Technicians who run fibre patch fields in data rooms need a 1U rack mount fibre enclosure that slides out and tilts down. It protects and sorts the joints between a trunk cable and up to 48 duplex patch cords (2 x 4 mm). Today they work blind behind the panels, with live units directly above and below. Labels must be readable with the front shut. Opening, patching and reaching the rear connectors must need no tools. The front must then leave the panels clear.

The room is indoors and dry. Drawers are opened a few times a week. All metal panels, fixed or moving, must be bonded to the rack, and any plastic that guides the cords must be rated V-0.

We are a sheet-metal enclosure firm with cutting, pressing, bending, machining, welding and painting. Moulders, die casters, extruders, spring makers, platers and fastener suppliers are within reach.

| Item | Target or limit |
|---|---|
| Yearly volume | 5,000 |
| Works cost | 75 euros at most |
| Rack | EIA-310, 19 inch, 1U: 482.6 mm over the ears, holes 465.1 across and 31.75 apart, body under 450 behind the posts, pitch 44.45 |
| Closed depth | 480 mm at most, of which 160 ahead of the posts |
| Panels | four of 105 x 35 mm, withdrawn forward, push pins for 4.8 mm holes 94 apart |
| Spool holders | two, on M5 threads 216 mm apart |
| Working floor behind the panels | 180 mm deep, all reachable ahead of the unit above |
| Load of cassettes and cords | 20 N |
| Tilt | 40 degrees or more, staying at any angle |
| Hand force | slide 30 N, tilt or lift 50 N, any catch 10 N |
| Empty mass | 7.5 kg at most |
| Cord bend at the exits | 25 mm radius or more |
| Trunk ducts | 25.4 mm from the side, 38.1 mm from above |

## Design

**Where the width and height go**

Four 105 mm panels want a pitch of 106 mm and a clear width of 425 mm, because they are drawn straight out. The body may be 450 wide, which leaves 12.5 mm a side. A housing wall and a drawer side of about 1.5 mm each bring that down to 9.5.

The obvious slide is a bought telescopic pair, but the common 12.7 mm section doesn't fit. Thinner ones exist. They would take a good part of 75 euros and still need a bracket for the tilt pivot. I make my own track.

In height, the housing floor takes 1.52 mm, a 1 mm gap follows, and the drawer floor ends at 4.04. The cover's underside is at 42.49, so a 35 mm panel has 38 mm.

**Holding a drawer that is all the way out**

To bring the whole working floor ahead of the unit above, the drawer must leave the housing almost completely. Pins running in slotted walls would be cheapest, but one pair of pins can't hold an overhanging drawer level. So a short carriage stays inside and the drawer hangs on its front.

The pivots sit 300 mm behind the cover's front edge when shut, and travel is 310 mm. They end 10 mm ahead of the cover. At 45 degrees the drawer's underside then clears the door of a like unit below by about 3 mm. With the pivots level with the cover's edge it would hit that door.

The 20 N load acts about 170 mm ahead of the pivots, and the drawer's own 15 N about 127 mm ahead: 20 x 0.17 + 15 x 0.127 = 5.3 N m. The front rollers stand 19 mm behind the pivots and the rear ones 57 mm behind those. The rear pair presses up on its rails with (5.3 + 35 x 0.019) / 0.057 = 105 N, and the front pair carries 105 + 35 = 140 N. A longer carriage would ease this, but its tail already ends 3 mm short of the 411 mm housing, so more length means more depth.

The rollers are acetal, 13 mm across on 4.8 mm pins. With a friction of 0.2 the pull is 245 x 0.2 x 4.8 / 13 = 18 N. Two flat rollers on the tails follow the walls. Rails are 4.5 x 3 mm bar, welded inside the walls under half-sheared pegs that set their height.

**Staying at any angle**

A folding stay holds one angle only. I clamp each carriage nose between two bronze washers, with the drawer's ear outside, a joggled plate inside and conical washers for the force. At 2.4 kN, friction 0.2 and a mean radius of 4.2 mm, four faces slip at 4 x 2400 x 0.2 x 0.0042 = 8 N m.

That holds the full drawer's 5.3 N m. Lifting it at the front edge takes (8 + 5.3) / 0.3 = 44 N, and pushing it down empty takes (8 - 1.9) / 0.3 = 20 N. A clamp a quarter tighter would break the 50 N limit. The drawer's lips meet sloped noses at 45 degrees, and its floor meets the noses' feet when level.

**Cords, ears and the low arms**

Cords leave through a flared clip at each front corner. Its face has a 30 mm radius. The mouth is 10 mm high and about 50 mm long, against 24 cords x 8 mm² = 192 mm².

The clips reach 476 mm across, so they can't pass between the posts and must stay ahead of them. I set the ears 127 mm back, which leaves 64 mm behind the clips for the cords to turn down. The clips also travel over the housing's sides, so the walls run forward there only as arms 18 mm high. They carry the whole drawer when it is out, so they have no slots.

**Doors and catches**

A front door hinged on the housing would hang in the way of the tilt, so it hinges on the drawer and travels with it. It is clear polycarbonate, 3 mm thick. The rear uses the same piece, which saves a mould. Two sliding latches a door hook behind the clips in front and behind tabs of the cover at the rear. Their springs give 2.3 N shut and 5 N drawn back.

The drawer has its own catch: a stainless leaf on the left flange that snaps behind a stop nut on the arm. The front rollers meet the same nuts at full travel. At home the drawer's end uprights lie against two tabs of the walls.

**Sheet and processes**

Base and drawer are 1.52 mm DC01, the cover 1.21. Base, cover and drawer weigh about 2.6, 1.7 and 1.4 kg, and the rest 0.9. With all three in 2 mm sheet the unit would reach nearly 9 kg, past the limit.

At 5,000 a year, dies for the large blanks are hard to justify. Base, cover and carriage are turret punched, with cable bridges and knockouts formed in the same run. The drawer has no such forms and is laser cut. The brackets are small, and both hands share one blank, so they get a die. Doors, latches, clips and rollers are moulded. The mild steel is powder coated, with the bonding faces masked, which is enough for a dry room. Screws, studs, rivets, washers, push fasteners, glide tape and the plugs for the doors' lock holes are bought.

**Assembly**

1. Weld the rails into the base, coat it, and fit clinch nuts, earth stud and tapes.
2. Rivet the rollers to the carriage, roll it in, and fit the stop nuts and screws.
3. Weld the pivot plates into the drawer, coat it, and add studs and catch.
4. Hang the drawer on the noses, set the friction, and connect the earth strap.
5. Drop in the brackets and screw them.
6. Fit plugs, springs and latches to both doors, and hook the doors in while they lie level.
7. Screw on the cover, then tip in the clips and pin them. Cover and clips now bar the doors' way out.

**Check against the brief**

- Rack: met. 482.6 over the ears, standard slots, body 447, height 43.7.
- Depth: met. 436 mm of the 480 from catch tip to rear hinge, with 145 of the 160 ahead of the posts.
- Panels and spool holders: met. Four bays with holes 94 apart; M5 studs 216 apart. The outer panels must be lifted about 5 mm over the door's hinges on their way out, which needs the drawer pulled out from under the cover.
- Working floor: met. About 207 mm, against 180, from panel uprights to the rear hem, with three windows 23 mm wide in the first 38 mm.
- Tilt: 45 degrees against 40, met. Staying put depends on the washers' friction, to be tested, also after the wear of a few openings a week.
- Load: met by calculation, and to be tested. Arms that bend would let the drawer sag onto hands below it. DC01 yields at about 200 MPa and may come with as little as 140, and a 74 x 4 mm slot in each arm would bring about 195 at its ends, so the arms are plain. The walls are just as low, 18 mm, at the slits for the brackets, 143 mm behind the pivots. Pushing the full drawer down puts 8 N m and 35 + 9 = 44 N on the pivots, so each wall bears (8 + 44 x 0.143) / 2 = 7.1 N m there. With rail and floor left out, its section modulus is 1.52 x 18² / 6 = 82 mm³, which gives 87 MPa.
- Hand forces: slide 18 N when pulled near the middle, lift 44 N, drawer catch about 4 N, door latches 5 N plus friction. All are within limits by calculation and to be tested.
- Mass: about 6.6 kg against 7.5, met.
- Cord bend: 30 mm against 25, met over the clip's 47 degrees. The rack's cable manager must continue it.
- Ducts: met in size. Openings are 32.2 mm in the sides and 42.2 in the cover. The upper ones need free space above the rear of the box, which a deep unit directly above would take, so the buyer must still say whether there is any. A side duct clears the flat roller's rivet by about 1.5 mm, so its grommet can't have an inner lip along the lower edge, nor at the rail's end.
- Front: met. Labels show through the door, those of the outer panels partly through its tinted clear latches, and doors, catches and drawer work without tools. The front door turns about 218 degrees when free, and about 156 with the drawer home above a like unit, where it meets the top edge of that unit's door.
- V-0: met by the clips' PC-ABS grade.
- Bonding: path provided by masked faces and a strap, to be tested.
- Cost: not costed, so the 75 euros isn't shown. Parts, labour and tooling must be added up before release. The home-made track, shared door and shared bracket blank serve it.
- Volume: the processes suit 5,000 a year.

Some weak spots stay open. The drawer's floor strip ahead of the panel windows is 8 mm wide at its narrowest and may take a set from 20 to 30 N until panels are fitted, so the cutout ahead of it must be shortened to widen it. The rails may also yield locally. Their stress under the rear rollers must be worked out, and the bar or its welds strengthened if it is too high. A hard 60 N press against the tilt stop brings (5.3 + 60 x 0.3 + 95 x 0.143) / 2 = 18.4 N m a side at the brackets' slits. Wall, welded rail and a 20 mm strip of floor have about 290 mm³ together, so that is 63 MPa, or 127 with all of it on one side. Shared by both sides, it shouldn't mark the arms. On one side it comes within a tenth of DC01's lowest 140 MPa, with the strip of floor assumed, so that case must be worked out on the whole base, and the load test must include it. The last 70 mm of travel wants a pull near the middle or with both hands; what a pull at one side takes has yet to be calculated against the 30 N. The clips stand in front of the upper rack screws, so the drawer must be run out to reach them.

design.py (build123d, millimetres) builds the pieces and their assembly, and ends with product, the parts list, where each made piece names the folder of its shop programs. Its other words: bodies: what moves as one, the first standing still; joins: how the copies of a body hold; joints: a tree, each at 0 in the pose drawn; after: joints that move first; holds_by: the pair that keeps a setting, or hand, or load; flexible: thin and springy; stops: copies that meet at the end of a range; springs: their two ends; cables: drawn only; order: each copy with the way it comes from, and how far; show: about six seconds of the product at work; stands: false if it is held, hung or bolted down; mounted: what a wall, door or bench holds; limbs: a latch, tab or flap that bends as part of its piece; carries: the load of its use; yearly: how many are made in a year; spec: the ratings, loads, sizes and flows of such a product; turn: leaves its place by turning; tools: tool points with their payload. Part 1 of 2:

FILE: design.py
import math

from build123d import *


# Base, cover, brackets and drawer stand as in the closed unit: y = 0 at the cover's front edge, z = 0 under the base.
WIDTH, HEIGHT, DEPTH = 447, 43.7, 411
SHEET_T, SHEET_R = 1.52, 1.2  # 16 gauge for base and drawer, and the inside bend radius
COVER_T, COVER_R = 1.21, 0.8  # 18 gauge
SHEET_BEND, COVER_BEND = SHEET_T + SHEET_R, COVER_T + COVER_R
SIDE, INSIDE = WIDTH / 2, WIDTH / 2 - SHEET_T
SLIT = 1.6  # reliefs and knockout slits
PLAY, FIT = 0.5, 0.1  # between painted faces, and in moulded seats
TRAVEL, TILT = 310, 45

# Drawer
DRAWER_SIDE, FLOOR_LOW, WEB_H = 216, SHEET_T + 1, 12
FLOOR_TOP, WEB_LOW = FLOOR_LOW + SHEET_T, FLOOR_LOW + SHEET_BEND
FLANGE_TOP, NECK_TOP = WEB_LOW + WEB_H + SHEET_BEND, 15
PIVOT_Y, PIVOT_Z = 300, WEB_LOW + WEB_H / 2
ARM_FRONT, FLANGE_FRONT, FLANGE_REAR, LIP_W, LIP_FRONT = 1, 7, PIVOT_Y - 5, 7, 106
CUTOUT_X, CUTOUT_Y, CUTOUT_R = 190, 79, 4
HEM_X, HEM_Y, HEM_W, HEM_R = 185, PIVOT_Y + 4, 6, 1  # rounds the rear edge, which the fibres cross
BAYS, BAY, PANEL_Y, WINDOW_REAR = 4, 106, 89, 129
BAY_ROOM = BAYS * BAY / 2 + PLAY  # panels of 105 x 35 are drawn straight out, so clips and keepers stand no further in
UPRIGHT_W, UPRIGHT_TOP, UPRIGHT_R, PLATE_TOP = 20, 35, 6, 39
PUSH_D, PANEL_HOLE_X, PANEL_HOLE_Z = 4.8, 6, 22.5  # for the push pins of an adapter panel or cassette, and of the clips
STUD_X, STUD_Y, STUD_D, STUD_L = 108, 213, 5, 12  # M5, for spools and splice holders; without its flush clinching head
PRONG_FRONT, CRADLE_Y = 46, 48  # side plate that cradles the clip, with room to tip it in

# Friction pivot: two conical washers clamp the carriage's nose, with about 2.4 kN, between two bronze washers, the drawer's ear and the pivot plate.
# The pair slips at about 8 N m, and the full drawer asks 5.3. The faces under the washers are masked, and bond the drawer
PIVOT_D, PIVOT_L, PIVOT_HOLE = 4, 16, 4.2  # ISO 7380 M4 x 16
WASHER_D, WASHER_BORE, WASHER_T, CONE_D, CONE_RISE = 12, 4.3, 1, 9, 0.15  # ISO 7093 and DIN 6796, M4
PIVOT_PLATE_W, PIVOT_PLATE_YS = 11, (-55, -19, 6)  # welded end, joggle and free end

# Carriage, with y = 0 on the pivot: it stays in the housing and bears the drawer's overhang on its rollers
CARRIAGE_T, CARRIAGE_SIDE = 1.9, DRAWER_SIDE - SHEET_T - WASHER_T
CARRIAGE_BEND, CARRIAGE_TOP = CARRIAGE_T + SHEET_R, FLOOR_LOW + CARRIAGE_T
NOSE_Y, FOOT_L = -15, 21  # the drawer's floor meets the nose's foot when level, and its lip the nose's slope when tilted
CROSS_FRONT, CROSS_REAR, CROSS_HEM_X, GUSSET_X = 13, 48, 156, 160
CHEEK_KNEE, CHEEK_REAR, CHEEK_LOW_TOP, RELIEF = 45, 84, 13, 3
TAIL_Y, TAIL_XS = 108, (204, INSIDE - 2 * PLAY)
CROSS_TIE_X, CROSS_TIE_Y = 80, 26
ROLLER_D, ROLLER_W, ROLLER_BORE, ROLLER_EDGE, ROLLER_FLOAT, ROLLER_RECESS = 13, 7.8, 5, 0.75, 0.2, (8.5, 1.6)
AXLE_D, AXLE_L, AXLE_HEAD, AXLE_TAIL, AXLE_HOLE = 4.8, 6.6, (8, 1), 3.2, 3.3  # shoulder rivet

# Track: the front rollers run on the base's floor and the rear ones under the rails; two flat ones follow the walls
RAIL_W, RAIL_H, RAIL_LOW, RAIL_YS = 4.5, 3, SHEET_T + ROLLER_D + PLAY, (1.5, 379)
RAIL_TOP = RAIL_LOW + RAIL_H
PEG_YS, PEG_D, PEG_H = (112, 240, 368), 4, 0.8  # half-sheared from the wall, they set the rail's height for welding
STOP_Y, STOP_Z, STOP_D, STOP_L, STOP_HOLE = 0, 10.5, 3, 4, 3.2  # ISO 7380 M3 x 4 with a locking patch
STOP_NUT = (5.5, 2.4)  # the front roller meets it, and the drawer latch catches behind it
ROLLERS = [(STOP_Y + (STOP_NUT[0] + ROLLER_D) / 2 + TRAVEL - PIVOT_Y, SHEET_T + ROLLER_D / 2), (76, RAIL_LOW - ROLLER_D / 2)]
GUIDE_X, GUIDE_Y = INSIDE - PLAY - ROLLER_D / 2, 101
GUIDE_W = 3  # the flat rollers pass under a duct of 25.4 in the wall's knockout
TAPE_XS, TAPE = (-205, -54, 54, 205), (12, 350, 0.5)  # what the drawer lies on
TAPE_RAMP = (5, 0.4)  # the front end is skived, so that the drawer's rear edge rides up it

# Base
FLOOR_FRONT, WALL_FRONT, WALL_TOP = 1, 88, HEIGHT - COVER_T
ARM_TIP, ARM_R = -5, 4  # the wall runs forward as a plain arm, which bears the drawer when it is out
HOME_X, HOME_Y, HOME_LOW = 209, PANEL_Y + SHEET_T, 26  # tab that stops the drawer when it is home
TAB_YS, TAB_L, TAB_W = (110, 362), 12, 14  # tabs for the cover's screws
STRUT_W, STRUT_Y = 7, HOME_Y + SHEET_T + PLAY  # a strut runs forward from the front one and backs the home tab
SCREW_X, NUT_HOLE = SIDE - 8.5, 4.2
WALL_MID, ENTRY_H, ENTRY_Y, WEB = 23, 29, 393, 1.6  # U-shaped knockout for the trunk cable
PRY_L, PRY_W, TIE_Y, TIE_Z, TIE_L = 11, 3, 352, 25, 13
FENCE_Y, FENCE_PITCH, FENCES, FENCE = 370, 90, 4, (24, 5, 4)  # bridges for cable ties

# Bonding: the paint is masked round the rack slots, between brackets and walls, in the countersinks and round both earth studs.
BASE_EARTH, CARRIAGE_EARTH = (-90, 397), (-192, 62)  # a strap joins them; the first also takes the trunk's armour and the rack's lead
LUG_T, LUG_BARREL, LUG_REACH = 1.7, 4.8, 15.75

# Rack brackets: EIA-310, 19 inch 1U
RACK_W, RACK_HOLES, RACK_PITCH, RACK_SLOT = 482.6, 465.1, 31.75, (10, 6.5)
EAR_T, EAR_R, EAR_Y, EAR_CORNER = 3.04, 2, 127, 3
LEG_END, LEG_LOW, LEG_TOP = 210, RAIL_TOP + PLAY, 42  # leg inside the wall, above the rail
LEG_SCREW_YS, LEG_SCREW_Z, WALL_HOLE, LEG_SINK = (143, 199), 24.5, 4.5, 4
LEG_SCREW_D, LEG_SCREW_L, LEG_SCREW_HEAD = 3, 6, 6.72  # ISO 10642 M3 x 6

# Cover
COVER_CORNER = 2
SCREW_D, SCREW_L, SCREW_HEAD, COVER_HOLE = 2.5, 5, 5.6, 3.8  # ISO 10642 M2.5 x 5
LOOP_X, LOOP_Y, LOOP = 65, 383, (30, 8, 3)  # sunk bridges for cable ties
TOP_ENTRY_X, TOP_PRY_Y, TOP_PRY = 151, 371, (12, 10)
TOP_ENTRY_Y, TOP_ENTRY_W = 376, 39  # knockout round that pry hole, for ducts up to 38.1 in a grommet
KEEPER = (BAY_ROOM, 9, 23)  # x, width and lower end of the tab that a rear latch reaches behind
POST = (60, 10, PLAY)  # the same of the post that backs the rear door and keeps it in its curls

# Drawer latch: a leaf outside the left flange, which snaps behind the stop nut; a finger presses its tip inward
LEAF_T, LEAF_R, LEAF_END, LEAF_ROOT, LEAF_TIP, LEAF_ZS, LEAF_CORNER = 0.61, 2.5, 64, 43, -15, (2.5, 13), 3
LEAF_SLOPE = (INSIDE - DRAWER_SIDE - LEAF_T) / (LEAF_ROOT - ARM_TIP)  # shut, it presses on the tip of the arm
NOTCH_L, NOTCH_LOW, LEAF_TURN = 8, 5.4, 3.5
RIVET_YS, RIVET_Z, RIVET_D, RIVET_HOLE = (49, 59), 10, 3, 3.1

# Hinges: a curl of the sheet round a flatted bar of the door. The bar goes in with the door level; clips and cover then bar its way out.
HINGE_W, CURL_R, CURL, BAR_D, BAR_FLATS = 15, 2.25, 250, 3.8, 2.5
HINGE_X = CUTOUT_X + HINGE_W / 2

# Door, about its hinge axis, with the inner face toward +y; the rear door is the same piece
DOOR_W, DOOR_T, DOOR_LOW, DOOR_TOP, DOOR_EDGE, HINGE_WINDOW = 434, 3, 3.7, 37.3, 1.2, 10
LOCK_Z, LOCK_D, LOCK_FLATS = 20.5, 19, 16  # double-D hole of a 19 mm cam lock
LATCH_Z, LATCH_L, LATCH_H, LATCH_T, LATCH_TRAVEL, LATCH_PLAY = 23, 107, 20.4, 2, 4, 0.25
LATCH_X = DOOR_W / 2 - LATCH_L
RIB_W, RIB_H, CLAW_XS, CLAW_L, CLAW_REACH, CLAW_T = 1.3, LATCH_T + 2 * LATCH_PLAY, (122, 201), 10, 1.6, 1.2
POCKET_X, POCKET, POCKET_WALL = 155, (18, 17, 4), 1.5
BARB_L, BARB_H, GROOVE_X, GROOVE_H = 4, 1.2, 180, 0.8  # the barb passes the outer claws in a groove
SPRING_D, SPRING_WIRE, SPRING_L, SPRING_FREE, SPRING_COILS = 3.2, 0.4, 15.5, 19, 16  # throws the latch
SPRING_X, TUNNEL_W, TUNNEL_H = LATCH_X + LATCH_TRAVEL + PLAY, 3.8, 3.3
BOLT_W, BOLT_T, BOLT_GAP, BOLT_REACH, BOLT_PLAY, BOLT_RAMP = 5, 2.2, 2.6, 2.5, 0.8, 25
DOOR_STOP = DOOR_T / 2 + RIB_H
FRONT_HINGE = (2 * FIT - DOOR_STOP, FLOOR_TOP + CURL_R)
REAR_HINGE = (DEPTH + COVER_BEND + DOOR_STOP, SHEET_T + CURL_R)
CAM_REACH, CAM_SLOT = 16 - DOOR_T / 2, (20, 4)  # slots in the cover for the cams of 16 mm locks; the front one locks the drawer too
CAM_YS = (FRONT_HINGE[0] + CAM_REACH, REAR_HINGE[0] - CAM_REACH)
PLUG_FLANGE, PLUG_T, PLUG_WALL, PLUG_L, PLUG_TONGUE, PLUG_BARB = (21, 18), 1.2, 0.9, 7, 5, 0.45

# Bend-radius clip, about the axis of its round end, with x = 0 on the drawer's side plate
CLIP_Y, CLIP_Z, CLIP_WALL, CLIP_FILLET, THROAT = 47, 27.5, 2, 0.8, 5
FLARE_R, FLARE, CLIP_INNER = 30, 47, BAY_ROOM - DRAWER_SIDE  # the face that starts the cords on a 30 mm bend
CLIP_FRONT, CLIP_PLAY = FRONT_HINGE[0] + DOOR_STOP - CLIP_Y, 0.4
CRADLE_R, CORD_GAP = THROAT + CLIP_WALL + CLIP_PLAY, 3
CLIP_TAB_L, CLIP_TAB_H, CLIP_TAB_T, CLIP_TAB_DRAFT, PUSH_Y = 32, 12, 2.4, 0.6, 24
SKIRT_X, SKIRT_REAR, SKIRT_LOW = -SHEET_T - CLIP_PLAY, -9, -22  # reaches down inside the flange and behind the door's edge
DRAFT = 1

UP = (Align.CENTER, Align.CENTER, Align.MIN)
SIDES = (-1, 1)


def tan(degrees):
    return math.tan(math.radians(degrees))


def polar(radius, degrees):
    return Vector(radius, 0).rotate(Axis.Z, degrees)


def across(y):
    """The plane at y, drawn in x and z; it extrudes toward the front."""
    return Plane.XZ.offset(-y)


def span(u0, u1, v0, v1):
    """A rectangle between its edges."""
    return Pos((u0 + u1) / 2, (v0 + v1) / 2) * Face.make_rect(abs(u1 - u0), abs(v1 - v0))


def outline(corners):
    """A face through the corners; a third number rounds one."""
    with BuildSketch() as shape:
        Polygon(*[corner[:2] for corner in corners], align=None)
        for u, v, radius in (corner for corner in corners if len(corner) == 3):
            fillet(shape.vertices().sort_by_distance((u, v))[0], radius)
    return shape.sketch


def bent(points, t, r):
    """Section of a bent sheet whose middle runs through the points."""
    with BuildSketch() as section:
        with BuildLine():
            FilletPolyline(points, radius=r + t / 2)
        trace(line_width=t)
    return section.sketch


def angle(corner, to_u, to_v, t, r):
    """Section of a square bend, from its outer corner to the ends of both legs."""
    u, v = corner[0] + math.copysign(t / 2, to_u - corner[0]), corner[1] + math.copysign(t / 2, to_v - corner[1])
    return bent([(to_u, v), (u, v), (u, to_v)], t, r)


def curl(hinge, root, t):
    """Section of a hinge tab: out from the floor's edge at root, under the bar, then up and over it."""
    way, middle = math.copysign(1, hinge[0] - root), CURL_R + t / 2
    with BuildSketch() as section:
        with BuildLine():
            Line((root, hinge[1] - middle), (hinge[0], hinge[1] - middle))
            CenterArc(hinge, middle, -90, way * CURL)
        trace(line_width=t)
    return section.sketch


def bridge(length, width, rise, t):
    """A strap along x, lanced up from a sheet whose underside is z = 0."""
    foot, top, ramp = length / 2, length / 2 - rise, t / 5
    with BuildPart() as strap:
        with BuildSketch(Plane.XZ):
            Polygon((0, rise), (top - ramp, rise), (foot - ramp, 0), (foot + ramp, 0), (foot + ramp, t), (top + ramp, rise + t), (0, rise + t), align=None)
            mirror(about=Plane.YZ)
        extrude(amount=width / 2, both=True)
    return strap.part


def hem(y, floor, t):
    """Section of a rear edge at y, folded up and back over the floor."""
    with BuildSketch() as section:
        with BuildLine():
            fold = CenterArc((y, floor + HEM_R), HEM_R + t / 2, -90, 180)
            PolarLine(fold @ 1, HEM_W, 180)
        trace(line_width=t)
    return section.sketch


def entry_slits(y, width):
    """The two slits round a knockout that runs along x from its round end at y; webs stay at its tip and at the rear edge."""
    reach = DEPTH - y
    with BuildSketch() as slits:
        with Locations((reach, 0)):
            SlotCenterToCenter(2 * reach, width + 2 * SLIT)
            SlotCenterToCenter(2 * reach, width, mode=Mode.SUBTRACT)
        add([span(reach - WEB, DEPTH, -HEIGHT, HEIGHT), span(-HEIGHT, 0, -WEB / 2, WEB / 2)], mode=Mode.SUBTRACT)
    return slits.sketch


def make_base():
    home_root = HOME_Y + SHEET_BEND + SLIT
    with BuildPart() as base:
        with BuildSketch(across(DEPTH)):
            add(angle((SIDE, 0), 0, RAIL_TOP, SHEET_T, SHEET_R))
        extrude(amount=DEPTH - FLOOR_FRONT)
        with BuildSketch(Plane.YZ.offset(SIDE)):  # arm and wall
            add(outline([(ARM_TIP, SHEET_BEND, ARM_R), (DEPTH, SHEET_BEND), (DEPTH, WALL_TOP), (home_root, WALL_TOP), (home_root, HOME_LOW - SLIT),
                         (WALL_FRONT, HOME_LOW - SLIT), (WALL_FRONT, RAIL_TOP), (ARM_TIP, RAIL_TOP, ARM_R)]))
            add(span(EAR_Y - PLAY, EAR_Y + EAR_T + EAR_R + PLAY, RAIL_TOP, HEIGHT), mode=Mode.SUBTRACT)  # slit for the bracket
            for y in TAB_YS:
                add(span(y - TAB_L / 2 - SLIT, y + TAB_L / 2 + SLIT, WALL_TOP - SHEET_BEND - SLIT, HEIGHT), mode=Mode.SUBTRACT)
        extrude(amount=-SHEET_T)
        with BuildSketch(Plane.YZ.offset(SIDE)):
            add(Pos(ENTRY_Y, WALL_MID) * entry_slits(ENTRY_Y, ENTRY_H))
            for y, z, length in (ENTRY_Y, WALL_MID, PRY_L), (TIE_Y, TIE_Z, TIE_L):
                with Locations((y, z)):
                    SlotOverall(length, PRY_W, rotation=90)
            with Locations((STOP_Y, STOP_Z)):
                Circle(STOP_HOLE / 2)
        extrude(amount=-SHEET_T, mode=Mode.SUBTRACT)
        for x, mode in (INSIDE, Mode.ADD), (SIDE, Mode.SUBTRACT):
            with BuildSketch(Plane.YZ.offset(x)), Locations([(y, RAIL_TOP + PEG_D / 2) for y in PEG_YS]):
                Circle(PEG_D / 2)
            extrude(amount=-PEG_H, mode=mode)
        with BuildSketch(Plane.XY.offset(HOME_LOW)):
            add(angle((SIDE, HOME_Y), HOME_X, home_root, SHEET_T, SHEET_R))
        extrude(amount=WALL_TOP - HOME_LOW)
        for y in TAB_YS:
            with BuildSketch(across(y)):
                add(angle((SIDE, WALL_TOP), SIDE - TAB_W, WALL_TOP - SHEET_BEND - SLIT, SHEET_T, SHEET_R))
            extrude(amount=TAB_L / 2, both=True)
            with Locations((SCREW_X, y, WALL_TOP)):
                Hole(NUT_HOLE / 2, SHEET_T)
        with BuildSketch(Plane.XY.offset(WALL_TOP)):  # strut
            add(span(SIDE - TAB_W, SIDE - TAB_W + STRUT_W, STRUT_Y, TAB_YS[0] - TAB_L / 2))
        extrude(amount=-SHEET_T)
        with Locations(Plane.YZ.offset(SIDE)), Locations([(y, LEG_SCREW_Z) for y in LEG_SCREW_YS]):
            CounterSinkHole(WALL_HOLE / 2, LEG_SCREW_HEAD / 2, SHEET_T, 90)
        with BuildSketch(Plane.YZ.offset(HINGE_X)):
            add(curl(REAR_HINGE, DEPTH, SHEET_T))
        extrude(amount=HINGE_W / 2, both=True)
        mirror(about=Plane.YZ)
        with Locations((0, FENCE_Y)), GridLocations(FENCE_PITCH, 0, FENCES, 1):
            Box(*FENCE[:2], SHEET_T, align=UP, mode=Mode.SUBTRACT)
            add(bridge(*FENCE, SHEET_T))
        with Locations((*BASE_EARTH, SHEET_T)):
            Hole(STUD_D / 2, SHEET_T)
    return base.part


def make_rail():
    with BuildPart() as rail:
        with BuildSketch(across(RAIL_YS[1])):
            Rectangle(RAIL_W, RAIL_H)
        extrude(amount=RAIL_YS[1] - RAIL_YS[0])
    return rail.part


def cheek_corners():
    """The carriage's flange above its bend, in y and z: foot, nose, slope and top."""
    low, top = FLOOR_LOW + CARRIAGE_BEND, PIVOT_Z + (FLANGE_TOP - SHEET_T - PIVOT_Z) / math.cos(math.radians(TILT))
    return [(NOSE_Y + FOOT_L, low), (NOSE_Y + FOOT_L, FLOOR_TOP), (NOSE_Y, FLOOR_TOP), (NOSE_Y, top + NOSE_Y * tan(TILT)),
            (0, top), (CROSS_FRONT, top), (CHEEK_KNEE, CHEEK_LOW_TOP), (CHEEK_REAR, CHEEK_LOW_TOP), (CHEEK_REAR, low)]


def tail_corners():
    """The carriage's floor behind the flange, in x and y: relief, seat of the flat roller and gusset."""
    root = CARRIAGE_SIDE - CARRIAGE_BEND - CARRIAGE_T / 2
    return [(root, CHEEK_REAR), (root, CHEEK_REAR + RELIEF), (TAIL_XS[1], CHEEK_REAR + RELIEF), (TAIL_XS[1], TAIL_Y), (TAIL_XS[0], TAIL_Y), (GUSSET_X, CROSS_REAR)]


def make_carriage():
    flat = CARRIAGE_SIDE - CARRIAGE_BEND
    with BuildPart() as carriage:
        with BuildSketch(Plane.XY.offset(FLOOR_LOW)):
            Polygon((0, CROSS_FRONT), (flat, CROSS_FRONT), (flat, CHEEK_REAR), *tail_corners(), (0, CROSS_REAR), align=None)
        extrude(amount=CARRIAGE_T)
        with BuildSketch(across(CHEEK_REAR)):
            add(angle((CARRIAGE_SIDE, FLOOR_LOW), TAIL_XS[0], CHEEK_LOW_TOP, CARRIAGE_T, SHEET_R))
        extrude(amount=CHEEK_REAR - CROSS_FRONT)
        with BuildSketch(Plane.YZ.offset(CARRIAGE_SIDE)):
            Polygon(*cheek_corners()[::-1], align=None)
        extrude(amount=-CARRIAGE_T)
        with BuildSketch(Plane.YZ):
            add(hem(CROSS_REAR, CARRIAGE_TOP, CARRIAGE_T))
        extrude(amount=CROSS_HEM_X)
        with Locations(Plane.YZ.offset(CARRIAGE_SIDE)):
            with Locations((0, PIVOT_Z)):
                Hole(PIVOT_HOLE / 2, CARRIAGE_T)
            with Locations(ROLLERS):
                Hole(AXLE_HOLE / 2, CARRIAGE_T)
        with Locations(Pos(GUIDE_X, GUIDE_Y, FLOOR_LOW) * Rot(X=180)):
            CounterSinkHole(AXLE_HOLE / 2, AXLE_D / 2, CARRIAGE_T, 90)
        with Locations((CROSS_TIE_X, CROSS_TIE_Y, FLOOR_LOW)):
            Box(*FENCE[:2], CARRIAGE_T, align=UP, mode=Mode.SUBTRACT)
            add(bridge(*FENCE, CARRIAGE_T))
        mirror(about=Plane.YZ)
        with Locations((*CARRIAGE_EARTH, CARRIAGE_TOP)):
            Hole(STUD_D / 2, CARRIAGE_T)
    return carriage.part


def make_roller():
    with BuildPart() as roller:
        Cylinder(ROLLER_D / 2, ROLLER_W, align=UP)
        chamfer(roller.edges().group_by(Axis.Z)[-1], ROLLER_EDGE)
        with Locations((0, 0, ROLLER_W)):
            CounterBoreHole(ROLLER_BORE / 2, ROLLER_RECESS[0] / 2, ROLLER_RECESS[1])
    return roller.part


def make_guide_roller():
    with BuildPart() as roller:
        Cylinder(ROLLER_D / 2, GUIDE_W, align=UP)
        Hole(ROLLER_BORE / 2)
    return roller.part


def plate_path():
    """Middle of the pivot plate in x and y, from the inner face of the drawer's flange and the pivot."""
    step, (end, joggle, tip) = CARRIAGE_T + 2 * WASHER_T, PIVOT_PLATE_YS
    return [Vector(-CARRIAGE_T / 2 - x, y) for x, y in ((0, end), (0, joggle - step), (step, joggle), (step, tip))]


def make_pivot_plate():
    with BuildPart() as plate:
        with BuildSketch():
            add(bent(plate_path(), CARRIAGE_T, SHEET_R))
        extrude(amount=PIVOT_PLATE_W / 2, both=True)
        with Locations(Plane.YZ):
            Hole(PIVOT_HOLE / 2)
    return plate.part

def make_cover():
    with BuildPart() as cover:
        with BuildSketch(Plane.XY.offset(HEIGHT)) as plan:
            add(span(0, SIDE, 0, DEPTH))
            fillet(plan.vertices().group_by(Axis.X)[-1].sort_by(Axis.Y)[0], COVER_CORNER)
            add(Pos(TOP_ENTRY_X, TOP_ENTRY_Y) * Rot(Z=90) * entry_slits(TOP_ENTRY_Y, TOP_ENTRY_W), mode=Mode.SUBTRACT)
            with Locations((TOP_ENTRY_X, TOP_PRY_Y)):
                Rectangle(*TOP_PRY, mode=Mode.SUBTRACT)
            with Locations((LOOP_X, LOOP_Y)):
                Rectangle(*LOOP[:2], mode=Mode.SUBTRACT)
            with Locations([(0, y) for y in CAM_YS]):
                Rectangle(*CAM_SLOT, mode=Mode.SUBTRACT)
        extrude(amount=-COVER_T)
        add(Pos(LOOP_X, LOOP_Y, HEIGHT) * Rot(X=180) * bridge(*LOOP, COVER_T))
        with Locations([(SCREW_X, y, HEIGHT) for y in TAB_YS]):
            CounterSinkHole(COVER_HOLE / 2, SCREW_HEAD / 2, COVER_T, 90)
        for x, width, low in KEEPER, POST:
            with BuildSketch(Plane.YZ.offset(x)):
                add(angle((DEPTH + COVER_BEND, HEIGHT), DEPTH - SLIT, low, COVER_T, COVER_R))
            extrude(amount=width)
        mirror(about=Plane.YZ)
    return cover.part


def make_right_bracket():
    ear_x = INSIDE + EAR_R + PLAY
    with BuildPart() as bracket:
        with BuildSketch(Plane.XY.offset(LEG_LOW)):
            add(angle((INSIDE - EAR_T, EAR_Y), ear_x, LEG_END, EAR_T, EAR_R))
        extrude(amount=LEG_TOP - LEG_LOW)
        with BuildSketch(across(EAR_Y)) as ear:
            add(span(ear_x, RACK_W / 2, 0, HEIGHT))
            fillet(ear.vertices().group_by(Axis.X)[-1], EAR_CORNER)
            with Locations((RACK_HOLES / 2, HEIGHT / 2)), GridLocations(0, RACK_PITCH, 1, 2):
                SlotOverall(*RACK_SLOT, mode=Mode.SUBTRACT)
        extrude(amount=-EAR_T)
        with Locations(Plane.YZ.offset(INSIDE)), Locations([(y, LEG_SCREW_Z) for y in LEG_SCREW_YS]):
            CounterSinkHole(LEG_SCREW_D / 2, LEG_SINK / 2, EAR_T, 90)  # tapped M3
    return bracket.part


def make_left_bracket():
    return mirror(make_right_bracket(), Plane.YZ)


def flange_outline():
    """The drawer's flange from the side, above its bend: seat and cradle of the clip, side plate, neck, web and ear."""
    plate_rear = PANEL_Y - SHEET_R
    with BuildSketch() as flange:
        add([span(FLANGE_FRONT, LIP_FRONT, WEB_LOW, NECK_TOP), span(LIP_FRONT, PIVOT_Y, WEB_LOW, WEB_LOW + WEB_H)])
        add([span(FLANGE_FRONT, PRONG_FRONT, NECK_TOP, CLIP_Z - CRADLE_R), span(PRONG_FRONT, plate_rear, NECK_TOP, PLATE_TOP)])
        with Locations((PRONG_FRONT, CLIP_Z)):
            SlotCenterToCenter(2 * (CRADLE_Y - PRONG_FRONT), 2 * CRADLE_R, mode=Mode.SUBTRACT)
        add(span(plate_rear - SLIT, plate_rear, NECK_TOP, NECK_TOP + SLIT), mode=Mode.SUBTRACT)
        with Locations((CLIP_Y + PUSH_Y, CLIP_Z)):
            Circle(PUSH_D / 2, mode=Mode.SUBTRACT)
        with Locations((PIVOT_Y, PIVOT_Z)):
            Circle(WEB_H / 2)
            Circle(PIVOT_HOLE / 2, mode=Mode.SUBTRACT)
    return flange.sketch


def make_drawer():
    root, end_x = PANEL_Y - SHEET_R, BAYS * BAY / 2
    with BuildPart() as drawer:
        with BuildSketch(across(FLANGE_REAR)):
            add(angle((DRAWER_SIDE, FLOOR_LOW), DRAWER_SIDE - LIP_W, WEB_LOW + SLIT, SHEET_T, SHEET_R))
        extrude(amount=FLANGE_REAR - FLANGE_FRONT)
        with BuildSketch(Plane.XY.offset(FLOOR_LOW)):
            add([span(0, DRAWER_SIDE - SHEET_BEND, ARM_FRONT, FLANGE_REAR), span(0, HEM_X, FLANGE_REAR, HEM_Y)])
            RectangleRounded(2 * CUTOUT_X, 2 * CUTOUT_Y, CUTOUT_R, mode=Mode.SUBTRACT)
        extrude(amount=SHEET_T)
        with BuildSketch(Plane.YZ.offset(DRAWER_SIDE)):
            add(flange_outline())
        extrude(amount=-SHEET_T)
        with BuildSketch(across(FLANGE_REAR)):  # lip
            add(angle((DRAWER_SIDE, FLANGE_TOP), DRAWER_SIDE - LIP_W, NECK_TOP, SHEET_T, SHEET_R))
        extrude(amount=FLANGE_REAR - LIP_FRONT)
        with BuildSketch(Plane.XY.offset(PLATE_TOP)):  # end upright
            add(angle((DRAWER_SIDE, PANEL_Y + SHEET_T), end_x - UPRIGHT_W / 2, root - SLIT, SHEET_T, SHEET_R))
        extrude(amount=NECK_TOP + SLIT - PLATE_TOP)
        with BuildSketch(Plane.YZ.offset(HINGE_X)):
            add(curl(FRONT_HINGE, ARM_FRONT, SHEET_T))
        extrude(amount=HINGE_W / 2, both=True)
        with BuildSketch(Plane.YZ):
            add(hem(HEM_Y, FLOOR_TOP, SHEET_T))
        extrude(amount=HEM_X)
        mirror(about=Plane.YZ)
        with BuildSketch(), GridLocations(BAY, 0, BAYS - 1, 1):  # the inner uprights come out of these windows
            add(span(-UPRIGHT_W / 2 - SLIT, UPRIGHT_W / 2 + SLIT, root, WINDOW_REAR))
            with Locations((0, root)), GridLocations(UPRIGHT_W + SLIT, 0, 2, 1):
                Circle(SLIT / 2)
        extrude(amount=FLOOR_TOP, mode=Mode.SUBTRACT)
        for k in range(1, BAYS):
            with BuildSketch(Plane.YZ.offset(k * BAY - end_x)):
                add(angle((PANEL_Y + SHEET_T, FLOOR_LOW), root - SLIT, UPRIGHT_TOP, SHEET_T, SHEET_R))
            extrude(amount=UPRIGHT_W / 2, both=True)
        fillet(drawer.edges().filter_by(Axis.Y).filter_by_position(Axis.Z, UPRIGHT_TOP - 0.01, UPRIGHT_TOP + 0.01), UPRIGHT_R)
        with BuildSketch(across(PANEL_Y)), Locations((0, PANEL_HOLE_Z)), GridLocations(BAY, 0, BAYS, 1), GridLocations(BAY - 2 * PANEL_HOLE_X, 0, 2, 1):
            Circle(PUSH_D / 2)
        extrude(amount=-SHEET_T, mode=Mode.SUBTRACT)
        with Locations([(s * STUD_X, STUD_Y, FLOOR_TOP) for s in SIDES]):
            Hole(STUD_D / 2, SHEET_T)
        with Locations(Plane.YZ.offset(SHEET_T - DRAWER_SIDE)), Locations([(y, RIVET_Z) for y in RIVET_YS]):
            Hole(RIVET_HOLE / 2, SHEET_T)
    return drawer.part


def leaf_x(y):
    """The middle of the drawer latch at y."""
    return -DRAWER_SIDE - LEAF_T / 2 - LEAF_SLOPE * max(0, LEAF_ROOT - y)


def leaf_corners():
    """The drawer latch from the side, in y and z."""
    (low, top), front, pawl = LEAF_ZS, STOP_Y - NOTCH_L / 2, STOP_Y + NOTCH_L / 2
    return [(LEAF_TIP, low, LEAF_CORNER), (LEAF_END, low), (LEAF_END, top), (pawl, top), (pawl, NOTCH_LOW, PLAY), (front, NOTCH_LOW, PLAY), (front, top), (LEAF_TIP, top, LEAF_CORNER)]


def make_drawer_latch():
    with BuildPart() as leaf:
        with BuildSketch():
            add(bent([(leaf_x(y), y) for y in (LEAF_END, LEAF_ROOT, LEAF_TIP - 1)], LEAF_T, LEAF_R))
        extrude(amount=HEIGHT)
        with BuildSketch(Plane.YZ):
            add(outline(leaf_corners()))
            with Locations([(y, RIVET_Z) for y in RIVET_YS]):
                Circle(RIVET_HOLE / 2, mode=Mode.SUBTRACT)
        extrude(amount=-RACK_W, mode=Mode.INTERSECT)
    return leaf.part


def claw_windows():
    """The drafted openings under the claws of one latch."""
    with BuildPart() as windows:
        with BuildSketch(across(DOOR_STOP)), Locations([(x, LATCH_Z) for x in CLAW_XS]), GridLocations(0, LATCH_H + 2 * LATCH_PLAY - CLAW_REACH, 1, 2):
            Rectangle(CLAW_L, CLAW_REACH)
        extrude(amount=DOOR_STOP + DOOR_T / 2, taper=-2 * DRAFT)
    return windows.part


def make_door():
    face, edge, rib_end, inner = DOOR_T / 2, LATCH_H / 2 + LATCH_PLAY, LATCH_X - LATCH_TRAVEL, POCKET[0] / 2 - POCKET_WALL
    with BuildPart() as door:
        with BuildSketch(Plane.XZ):
            add(span(0, DOOR_W / 2, -DOOR_LOW, DOOR_TOP))
            add(span(HINGE_X - HINGE_W / 2 - PLAY, HINGE_X + HINGE_W / 2 + PLAY, -DOOR_LOW, HINGE_WINDOW), mode=Mode.SUBTRACT)
            add(Pos(0, LOCK_Z) * double_d(LOCK_D, LOCK_FLATS), mode=Mode.SUBTRACT)
            # a finger reaches the latch through this window, whose outer end stops the latch's barb
            add(span(POCKET_X - inner - LATCH_TRAVEL, POCKET_X + inner + BARB_L, LATCH_Z - inner, LATCH_Z + inner), mode=Mode.SUBTRACT)
        extrude(amount=face, both=True)
        fillet(door.edges().filter_by(Axis.X).group_by(Axis.Z)[0], DOOR_EDGE)
        with BuildSketch(Plane.YZ.offset(HINGE_X)):
            add(double_d(BAR_D, BAR_FLATS))
        extrude(amount=HINGE_W / 2 + PLAY, both=True)
        with BuildSketch(across(face)), Locations((0, LATCH_Z)):  # ribs that guide and stop the latch
            add(span(rib_end - RIB_W, DOOR_W / 2, -edge - RIB_W, edge + RIB_W))
            add(span(rib_end, DOOR_W / 2, -edge, edge), mode=Mode.SUBTRACT)
        extrude(amount=-RIB_H)
        with BuildSketch(across(face)), Locations((0, LATCH_Z)):  # seat of the spring
            add(span(rib_end, SPRING_X, -SPRING_D / 2, SPRING_D / 2))
        extrude(amount=-RIB_H)
        with BuildSketch(across(face)), Locations((0, LATCH_Z)):
            add(span(GROOVE_X, DOOR_W / 2, -BOLT_W / 2 - PLAY, BOLT_W / 2 + PLAY))
        extrude(amount=GROOVE_H, mode=Mode.SUBTRACT)
        add(claw_windows(), mode=Mode.SUBTRACT)
        with BuildSketch(across(DOOR_STOP)), Locations([(x, LATCH_Z) for x in CLAW_XS]), GridLocations(0, 2 * edge + RIB_W - CLAW_REACH, 1, 2):
            Rectangle(CLAW_L, RIB_W + CLAW_REACH)
        extrude(amount=-CLAW_T)
        mirror(about=Plane.YZ)
    return door.part


def make_door_latch():
    """x as on the door's right half, y = 0 on the sliding face, z = 0 on the latch's middle line."""
    length, height, depth = POCKET
    post, rim, seat = BAY_ROOM - BOLT_PLAY, POCKET_X + length / 2 - POCKET_WALL, SPRING_X + SPRING_L
    with BuildPart() as latch:
        with BuildSketch(Plane.XZ):
            add(span(LATCH_X, DOOR_W / 2, -LATCH_H / 2, LATCH_H / 2))
            add(span(post, BAY_ROOM + BOLT_REACH, -BOLT_W / 2, BOLT_W / 2), mode=Mode.SUBTRACT)
        extrude(amount=-LATCH_T)
        with BuildSketch(across(LATCH_T)), Locations((POCKET_X, 0)):  # finger pocket
            RectangleRounded(length, height, POCKET_WALL + PLAY)
        extrude(amount=-depth, taper=DRAFT)
        with BuildSketch(Plane.XZ), Locations((POCKET_X, 0)):
            RectangleRounded(length - 2 * POCKET_WALL, height - 2 * POCKET_WALL, PLAY)
        extrude(amount=-LATCH_T - depth + POCKET_WALL, taper=DRAFT, mode=Mode.SUBTRACT)
        with BuildSketch(across(LATCH_T)):  # tunnel of the spring
            add(span(LATCH_X, seat + POCKET_WALL, -TUNNEL_W / 2 - POCKET_WALL, TUNNEL_W / 2 + POCKET_WALL))
        extrude(amount=LATCH_T - TUNNEL_H - POCKET_WALL, taper=DRAFT)
        with BuildSketch(Plane.XZ):
            add(span(LATCH_X - PLAY, seat, -TUNNEL_W / 2, TUNNEL_W / 2))
        extrude(amount=-TUNNEL_H, taper=DRAFT / 2, mode=Mode.SUBTRACT)
        with BuildSketch():  # barb that keeps the latch in the door
            Polygon((rim, 0), (rim + BARB_L, -BARB_H), (rim + BARB_L, 0), align=None)
        extrude(amount=BOLT_W / 2, both=True)
        add(Pos(0, LATCH_T) * bolt(post))
    return latch.part


def bolt(post):
    """The latch's hook. When the door is pushed shut, its ramp slides the latch back, and the spring throws it behind the keeper."""
    tip = BAY_ROOM + BOLT_REACH
    high = BOLT_GAP + PLAY + (tip - post) / tan(BOLT_RAMP)
    with BuildPart() as hook:
        with BuildSketch():
            Polygon((post - BOLT_T, 0), (post, 0), (post, BOLT_GAP), (tip, BOLT_GAP), (tip, BOLT_GAP + PLAY), (post, high), (post - BOLT_T / 2, high), align=None)
        extrude(amount=BOLT_W / 2, both=True)
        with BuildSketch(Plane.XZ):
            add(span(post - 2 * BOLT_T, tip + BOLT_T, -BOLT_W / 2, BOLT_W / 2))
        extrude(amount=-high, taper=DRAFT, mode=Mode.INTERSECT)
    return hook.part


def make_latch_spring():
    with BuildPart() as spring:
        Cylinder(SPRING_D / 2, SPRING_L, align=UP)
        Hole(SPRING_D / 2 - SPRING_WIRE)
    return spring.part


def double_d(diameter, flats):
    with BuildSketch() as outline:
        Circle(diameter / 2)
        Rectangle(flats, diameter, mode=Mode.INTERSECT)
    return outline.sketch


def flare_point(depth, degrees):
    """A point of the clip's wall, as (x, distance from the axis), so deep under the face that the cords lie on."""
    return Vector(0, THROAT + FLARE_R) + polar(FLARE_R - depth, degrees - 90)


def flare_line(depth):
    """That face, or a line so deep under it, from the clip's inner edge to its rim."""
    start = flare_point(depth, 2 * DRAFT)
    with BuildLine() as line:
        Line((CLIP_INNER, start.Y - (start.X - CLIP_INNER) * tan(2 * DRAFT)), start)
        ThreePointArc(start, flare_point(depth, FLARE / 2), flare_point(depth, FLARE))
    return line.wire()


def horn(section):
    """A section in x and radius, led round the clip's half-round end and forward along both wings."""
    with BuildPart() as body:
        revolve(Rot(X=-90) * section, Axis.X, 180)
        for turn in (-90, 90):
            extrude(Rot(X=turn) * section, CLIP_FRONT, dir=(0, 1, 0))
        split(bisect_by=Plane((CLIP_INNER, CLIP_FRONT, 0), z_dir=polar(1, 90 + DRAFT)))
    return body.part


def make_right_clip():
    face, back, rim = flare_line(0), flare_line(CLIP_WALL), flare_point(0, FLARE)
    with BuildSketch() as wall:
        with BuildLine():
            add([face, back])
            for end in (0, 1):
                Line(face @ end, back @ end)
        make_face()
    with BuildPart() as guard:  # hangs from the upper wing, keeps the cords in and is the keeper of the door latch
        with BuildSketch(across(CLIP_FRONT)):
            with BuildLine():
                add(flare_line(CLIP_WALL / 2))
                top, tip, low = flare_line(CLIP_WALL / 2) @ 0, flare_point(CLIP_WALL / 2, FLARE), (CLIP_INNER, CORD_GAP - THROAT)
                Polyline(rim, tip)
                Line(top, low)
                TangentArc(low, rim, tangent=polar(1, 2 * DRAFT))
            make_face()
        extrude(amount=-2 * CLIP_WALL)
        split(bisect_by=Plane((CLIP_INNER, CLIP_FRONT, 0), z_dir=polar(1, 90 + DRAFT)))
        split(bisect_by=Plane((CLIP_INNER, CLIP_FRONT + CLIP_WALL, 0), z_dir=polar(1, -90 - DRAFT)))
    with BuildPart() as clip:
        add([horn(wall.face()), guard.part])
        with BuildSketch(Plane.XY.offset(-THROAT - CLIP_WALL / 2)):  # skirt
            add(span(CLIP_INNER, SKIRT_X, CLIP_FRONT, SKIRT_REAR))
        extrude(amount=SKIRT_LOW + THROAT + CLIP_WALL / 2, taper=DRAFT / 2)
        with BuildPart():  # tab for the push fastener
            with BuildSketch():
                Polygon((0, 0), (CLIP_TAB_T, 0), (CLIP_TAB_T - CLIP_TAB_L * tan(CLIP_TAB_DRAFT), CLIP_TAB_L), (0, CLIP_TAB_L), align=None)
            extrude(amount=CLIP_TAB_H / 2, both=True)
            with BuildSketch(Plane.YZ):
                Circle(THROAT + CLIP_WALL - PLAY)
                with Locations((PUSH_Y, 0)):
                    Circle(PUSH_D / 2)
            extrude(amount=2 * CLIP_WALL, mode=Mode.SUBTRACT)
        root = clip.edges().filter_by_position(Axis.X, CLIP_WALL, CLIP_TAB_T).filter_by_position(Axis.Y, 0, CRADLE_R + 1)
        fillet(root, CLIP_FILLET)
    return clip.part


def make_left_clip():
    return mirror(make_right_clip(), Plane.YZ)


# Bought pieces
def turned(*profile):
    with BuildPart() as piece:
        with BuildSketch(Plane.XZ):
            Polygon(*profile, align=None)
        revolve(axis=Axis.Z)
    return piece.part


def with_socket(body, top, flats, depth):
    with BuildPart() as screw:
        add(body)
        with BuildSketch(Plane.XY.offset(top)):
            RegularPolygon(flats / 2, 6, major_radius=False)
        extrude(amount=-depth, mode=Mode.SUBTRACT)
    return screw.part


def make_sunk_screw(d, length, head, flats):
    r = d / 2
    return with_socket(turned((0, 0), (0, -length), (0.8 * r, -length), (r, 0.2 * r - length), (r, r - head / 2), (head / 2, 0)), 0, flats, 0.4 * d)


def make_button_screw(d, length, flats):
    """ISO 7380: the head is 1.9 d across and 0.55 d high."""
    r, rim, top = d / 2, 0.95 * d, 0.55 * d
    with BuildPart() as screw:
        with BuildSketch(Plane.XZ):
            with BuildLine():
                Polyline((0.8 * r, top), (0, top), (0, -length), (0.8 * r, -length), (r, 0.2 * r - length), (r, 0), (rim, 0), (rim, 0.15 * top))
                RadiusArc((0.8 * r, top), (rim, 0.15 * top), d)
            make_face()
        revolve(axis=Axis.Z)
    return with_socket(screw.part, top, flats, top / 2)


def make_nut(d, flats, height, collar=None):
    """A collar, as (diameter, from, to), is a lock nut's insert or a flange."""
    with BuildPart() as nut:
        with BuildSketch():
            RegularPolygon(flats / 2, 6, major_radius=False)
        extrude(amount=height)
        if collar:
            with Locations((0, 0, collar[1])):
                Cylinder(collar[0] / 2, collar[2] - collar[1], align=UP)
        Hole(d / 2)
    return nut.part


def make_friction_washer():
    return turned((WASHER_BORE / 2, 0), (WASHER_D / 2, 0), (WASHER_D / 2, WASHER_T), (WASHER_BORE / 2, WASHER_T))


def make_conical_washer():
    """As it is drawn down, with its crown on z = 0."""
    bore, rim, high = WASHER_BORE / 2, CONE_D / 2, WASHER_T + CONE_RISE
    return turned((bore, 0), (bore + PLAY, 0), (rim, CONE_RISE), (rim, high), (rim - PLAY, high), (bore, WASHER_T))


def make_clinch_nut():
    return turned((SCREW_D / 2, -0.9), (NUT_HOLE / 2, -0.9), (NUT_HOLE / 2, 0), (3.15, 0), (3.15, 1.5), (SCREW_D / 2, 1.5))


def make_stud():
    return turned((0, 0), (STUD_D / 2, 0), (STUD_D / 2, STUD_L - 0.6), (STUD_D / 2 - 0.6, STUD_L), (0, STUD_L))


def make_rivet():
    """A semi-tubular rivet 3 x 4, as set."""
    grip = SHEET_T + LEAF_T
    return turned((0, 0.9), (0, -grip), (1, -grip), (1.4, -grip - 0.6), (2.25, -grip - 0.6), (2.25, -grip), (RIVET_D / 2, -grip), (RIVET_D / 2, 0), (2.75, 0), (2.75, 0.3), (1.5, 0.8))

def make_axle(flush):
    """A shoulder rivet, as set: its tail is rolled over, or spread into a countersink."""
    r, tail, (head, thick), sink = AXLE_D / 2, AXLE_TAIL / 2, AXLE_HEAD, (AXLE_D - AXLE_TAIL) / 2
    end = [(r, -CARRIAGE_T), (tail, sink - CARRIAGE_T)] if flush else [(1, -CARRIAGE_T), (tail, -CARRIAGE_T - 0.6), (r, -CARRIAGE_T - 0.6), (r, -CARRIAGE_T), (tail, -CARRIAGE_T)]
    length = GUIDE_W + 2 * ROLLER_FLOAT if flush else AXLE_L
    return turned((0, length + thick), (0, -CARRIAGE_T), *end, (tail, 0), (r, 0), (r, length), (head / 2, length), (head / 2, length + thick))


def make_tape():
    with BuildPart() as tape:
        Box(*TAPE, align=(Align.CENTER, Align.MIN, Align.MIN))
        chamfer(tape.edges().group_by(Axis.Z)[-1].sort_by(Axis.Y)[0], *TAPE_RAMP, reference=tape.faces().sort_by(Axis.Z)[-1])
    return tape.part


def make_ring_terminal():
    """The wire leaves along x."""
    with BuildPart() as lug:
        with BuildSketch():
            Circle(4.25)
            add(span(0, 10, -2, 2))
            Circle(2.65, mode=Mode.SUBTRACT)
        extrude(amount=LUG_T)
        with BuildSketch(Plane.YZ.offset(LUG_REACH)), Locations((0, LUG_BARREL / 2)):
            Circle(LUG_BARREL / 2)
        extrude(amount=-7)
    return lug.part


def make_lock_plug():
    """Its flange lies on the door's outer face, z = 0; two tongues of its skirt snap behind the inner face."""
    radius, grip = LOCK_D / 2 - FIT, DOOR_T + FIT
    with BuildPart() as plug:
        with BuildSketch(Plane.YZ):
            Polygon((radius, grip), (LOCK_D / 2 + PLUG_BARB, grip), (LOCK_D / 2 + PLUG_BARB, grip + PLAY), (radius, PLUG_L), align=None)
        revolve(axis=Axis.Z)
        Box(PLUG_TONGUE, 2 * LOCK_D, PLUG_L, align=UP, mode=Mode.INTERSECT)
        with BuildSketch():
            add(double_d(2 * radius, LOCK_FLATS - 2 * FIT))
            add(double_d(2 * (radius - PLUG_WALL), LOCK_FLATS - 2 * (FIT + PLUG_WALL)), mode=Mode.SUBTRACT)
            with GridLocations(PLUG_TONGUE + PLUG_WALL, 0, 2, 1):
                Rectangle(PLUG_WALL, LOCK_D, mode=Mode.SUBTRACT)
        extrude(amount=PLUG_L)
        with BuildSketch():
            add(double_d(*PLUG_FLANGE))
        extrude(amount=-PLUG_T)
    return plug.part


PUSH_SEAT = CLIP_WALL + 0.2


def make_grommet():
    grip, r = PUSH_SEAT + SHEET_T, PUSH_D / 2 - 0.05
    return turned((1.4, 1), (1.4, -grip - 1.8), (2, -grip - 1.8), (r + 0.45, -grip - 0.5), (r + 0.45, -grip), (r, -grip), (r, 0), (4, 0), (4, 1))


def make_plunger():
    return turned((0, 5.5), (0, -5.5), (1.4, -5.5), (1.4, 1), (2.5, 1), (2.5, 3.5), (4, 4), (4, 5), (3.5, 5.5))


def outward(s, x, y, z):
    """A place on the left (-1) or right (1) side, with z pointing outward."""
    return Pos(s * x, y, z) * Rot(Y=90 * s)


DOOR_OPEN = 180 - TILT
TILTED = Pos(0, PIVOT_Y - TRAVEL, PIVOT_Z) * Rot(X=TILT) * Pos(0, -PIVOT_Y, -PIVOT_Z)
HOUSING = Pos(0, 0, DOOR_TOP - (TILTED * Pos(0, *FRONT_HINGE)).position.Z)
CARRIAGE, DRAWER = HOUSING * Pos(0, PIVOT_Y - TRAVEL), HOUSING * TILTED
FRONT_DOOR = DRAWER * Pos(0, *FRONT_HINGE) * Rot(X=DOOR_OPEN)
REAR_DOOR = HOUSING * Pos(0, *REAR_HINGE) * Rot(Z=180)
DOORS = (FRONT_DOOR, REAR_DOOR)
LATCHES = [door * Pos(0, DOOR_T / 2 + LATCH_PLAY, LATCH_Z) * Rot(Y=90 - 90 * s) for door in DOORS for s in SIDES]
SPRINGS = [place * Pos(SPRING_X, (TUNNEL_H - LATCH_PLAY) / 2, 0) * Rot(Y=90) for place in LATCHES]
AXLES = [CARRIAGE * outward(s, CARRIAGE_SIDE, y, z) for y, z in ROLLERS for s in SIDES] + [CARRIAGE * Pos(s * GUIDE_X, GUIDE_Y, CARRIAGE_TOP) for s in SIDES]
PIVOTS = [DRAWER * outward(s, DRAWER_SIDE - SHEET_T, PIVOT_Y, PIVOT_Z) * Rot(X=180) for s in SIDES]  # z runs inward from the drawer's ear
CLAMPED, CONES = 2 * (WASHER_T + CARRIAGE_T), 2 * (WASHER_T + CONE_RISE)
EARTHS = [(HOUSING * Pos(*BASE_EARTH) * Rot(Z=-90), SHEET_T), (CARRIAGE * Pos(*CARRIAGE_EARTH, FLOOR_LOW) * Rot(Z=90), CARRIAGE_T)]

if __name__ == "__main__":
    door, latch, plug = make_door(), make_door_latch(), make_lock_plug()
    assembly = Compound(children=[
        HOUSING * make_base(),  # Base-1
        *[HOUSING * Pos(s * (INSIDE - RAIL_W / 2), 0, RAIL_LOW + RAIL_H / 2) * make_rail() for s in SIDES],  # Rail
        *[HOUSING * Pos(x, FLOOR_FRONT, SHEET_T) * make_tape() for x in TAPE_XS],  # Glide tape
        *[HOUSING * outward(s, SIDE, STOP_Y, STOP_Z) * make_button_screw(STOP_D, STOP_L, 2) for s in SIDES],  # Stop screw
        *[HOUSING * outward(s, INSIDE, STOP_Y, STOP_Z) * Rot(X=180) * make_nut(STOP_D, *STOP_NUT) for s in SIDES],  # Stop nut
        HOUSING * make_cover(),  # Cover-1
        HOUSING * make_left_bracket(),  # Left bracket-1
        HOUSING * make_right_bracket(),  # Right bracket-1
        *[HOUSING * outward(s, SIDE, y, LEG_SCREW_Z) * make_sunk_screw(LEG_SCREW_D, LEG_SCREW_L, LEG_SCREW_HEAD, 2) for s in SIDES for y in LEG_SCREW_YS],  # Bracket screw
        *[HOUSING * Pos(s * SCREW_X, y, HEIGHT) * make_sunk_screw(SCREW_D, SCREW_L, SCREW_HEAD, 1.5) for s in SIDES for y in TAB_YS],  # Cover screw
        *[HOUSING * Pos(s * SCREW_X, y, WALL_TOP - SHEET_T) * Rot(X=180) * make_clinch_nut() for s in SIDES for y in TAB_YS],  # Clinch nut
        *[place * make_stud() for place, t in EARTHS],  # Earth stud
        *[place * Pos(0, 0, t) * make_ring_terminal() for place, t in EARTHS],  # Ring terminal
        *[place * Pos(0, 0, t + LUG_T) * make_nut(STUD_D, 8, 5, (11.8, 0, 1)) for place, t in EARTHS],  # Earth nut
        CARRIAGE * make_carriage(),  # Carriage-1
        *[place * Pos(0, 0, ROLLER_FLOAT) * make_roller() for place in AXLES[:4]],  # Roller
        *[place * Pos(0, 0, ROLLER_FLOAT) * make_guide_roller() for place in AXLES[4:]],  # Guide roller
        *[place * make_axle(False) for place in AXLES[:4]],  # Axle
        *[place * make_axle(True) for place in AXLES[4:]],  # Flush axle
        DRAWER * make_drawer(),  # Drawer-1
        *[DRAWER * Pos(s * (DRAWER_SIDE - SHEET_T), PIVOT_Y, PIVOT_Z) * Rot(Y=90 - 90 * s) * make_pivot_plate() for s in SIDES],  # Pivot plate
        *[place * Pos(0, 0, -SHEET_T) * Rot(X=180) * make_button_screw(PIVOT_D, PIVOT_L, 2.5) for place in PIVOTS],  # Pivot screw
        *[place * Pos(0, 0, z) * make_friction_washer() for place in PIVOTS for z in (0, WASHER_T + CARRIAGE_T)],  # Friction washer
        *[place * Pos(0, 0, CLAMPED + k * CONES) * Rot(X=180 * k) * make_conical_washer() for place in PIVOTS for k in (0, 1)],  # Conical washer
        *[place * Pos(0, 0, CLAMPED + CONES) * make_nut(PIVOT_D, 7, 3.2, (6.6, 3.2, 5)) for place in PIVOTS],  # Lock nut
        DRAWER * make_drawer_latch(),  # Drawer latch-1
        *[DRAWER * outward(-1, DRAWER_SIDE + LEAF_T, y, RIVET_Z) * make_rivet() for y in RIVET_YS],  # Rivet
        *[DRAWER * Pos(s * STUD_X, STUD_Y, FLOOR_LOW) * make_stud() for s in SIDES],  # Stud
        DRAWER * Pos(-DRAWER_SIDE, CLIP_Y, CLIP_Z) * make_left_clip(),  # Left clip-1
        DRAWER * Pos(DRAWER_SIDE, CLIP_Y, CLIP_Z) * make_right_clip(),  # Right clip-1
        *[DRAWER * outward(s, DRAWER_SIDE + PUSH_SEAT, CLIP_Y + PUSH_Y, CLIP_Z) * make_grommet() for s in SIDES],  # Grommet
        *[DRAWER * outward(s, DRAWER_SIDE + PUSH_SEAT, CLIP_Y + PUSH_Y, CLIP_Z) * make_plunger() for s in SIDES],  # Plunger
        *[place * door for place in DOORS],  # Door
        *[place * latch for place in LATCHES],  # Door latch
        *[place * make_latch_spring() for place in SPRINGS],  # Latch spring
        *[place * Pos(0, -DOOR_T / 2, LOCK_Z) * Rot(X=-90) * plug for place in DOORS],  # Lock plug
    ])


def at(place, *point):
    return list((place * Pos(*point)).position)


def way(place, *direction):
    return list(Vector(at(place, *direction)) - place.position)


def copies(name, count):
    return [f"{name}-{k + 1}" for k in range(count)]


def swing(gap, under):
    """How far a door opens from upright until its outer face meets the edge behind its hinge."""
    return round(180 + math.degrees(math.atan2(gap, under) - math.asin(DOOR_T / 2 / math.hypot(gap, under))), 1)


FRONT_SWING = swing(ARM_FRONT - FRONT_HINGE[0], CURL_R + SHEET_T)
REAR_SWING = swing(DOOR_STOP, REAR_HINGE[1] - POST[2])
LATCH_NAMES = ["left latch", "right latch", "rear right latch", "rear left latch"]
LATCH_TABLE = list(zip(LATCH_NAMES, copies("Door latch", 4), 2 * ["front door"] + 2 * ["rear door"], LATCHES))
ROLLER_TABLE = [(f"roller {k}", *row) for k, row in enumerate(zip(copies("Roller", 4) + copies("Guide roller", 2), copies("Axle", 4) + copies("Flush axle", 2), AXLES), 1)]
POWDER, PUSH_FASTENER = "#3c3f42 paint", "push fastener 4.8 mm, nylon plunger and grommet"
RIVET = {"material": "zinc steel", "finish": "zinc steel", "set": True}
CLIP_TURN = 7  # a clip goes in with its skirt lifted over the door's edge

product = {
    "name": "1U slide-out, tilt-down fibre enclosure",
    "yearly": 5000,
    "pieces": {
        "Base": {"folder": "base", "material": "steel DC01", "finish": POWDER},
        "Rail": {"folder": "rail", "material": "mild steel S235", "finish": POWDER},
        "Carriage": {"folder": "carriage", "material": "steel DC01", "finish": POWDER},
        "Roller": {"folder": "roller", "material": "acetal (POM)", "finish": "black plastic"},
        "Guide roller": {"folder": "guide_roller", "material": "acetal (POM)", "finish": "black plastic"},
        "Pivot plate": {"folder": "pivot_plate", "material": "steel DC01", "finish": POWDER},
        "Cover": {"folder": "cover", "material": "steel DC01", "finish": POWDER},
        "Drawer": {"folder": "drawer", "material": "steel DC01", "finish": POWDER},
        "Left bracket": {"folder": "left_bracket", "material": "steel DC01", "finish": POWDER},
        "Right bracket": {"folder": "right_bracket", "material": "steel DC01", "finish": POWDER},
        "Drawer latch": {"folder": "drawer_latch", "material": "stainless spring steel 301", "finish": "stainless steel", "flexible": True},
        "Left clip": {"folder": "left_clip", "material": "PC-ABS V0", "finish": "#3e3e3c plastic"},
        "Right clip": {"folder": "right_clip", "material": "PC-ABS V0", "finish": "#3e3e3c plastic"},
        "Door": {"folder": "door", "material": "PC", "finish": "clear"},
        "Door latch": {"folder": "door_latch", "material": "PC", "finish": "#b9b5b2 clear"},
        "Latch spring": {"folder": "latch_spring", "material": "stainless steel 304", "finish": "stainless steel"},
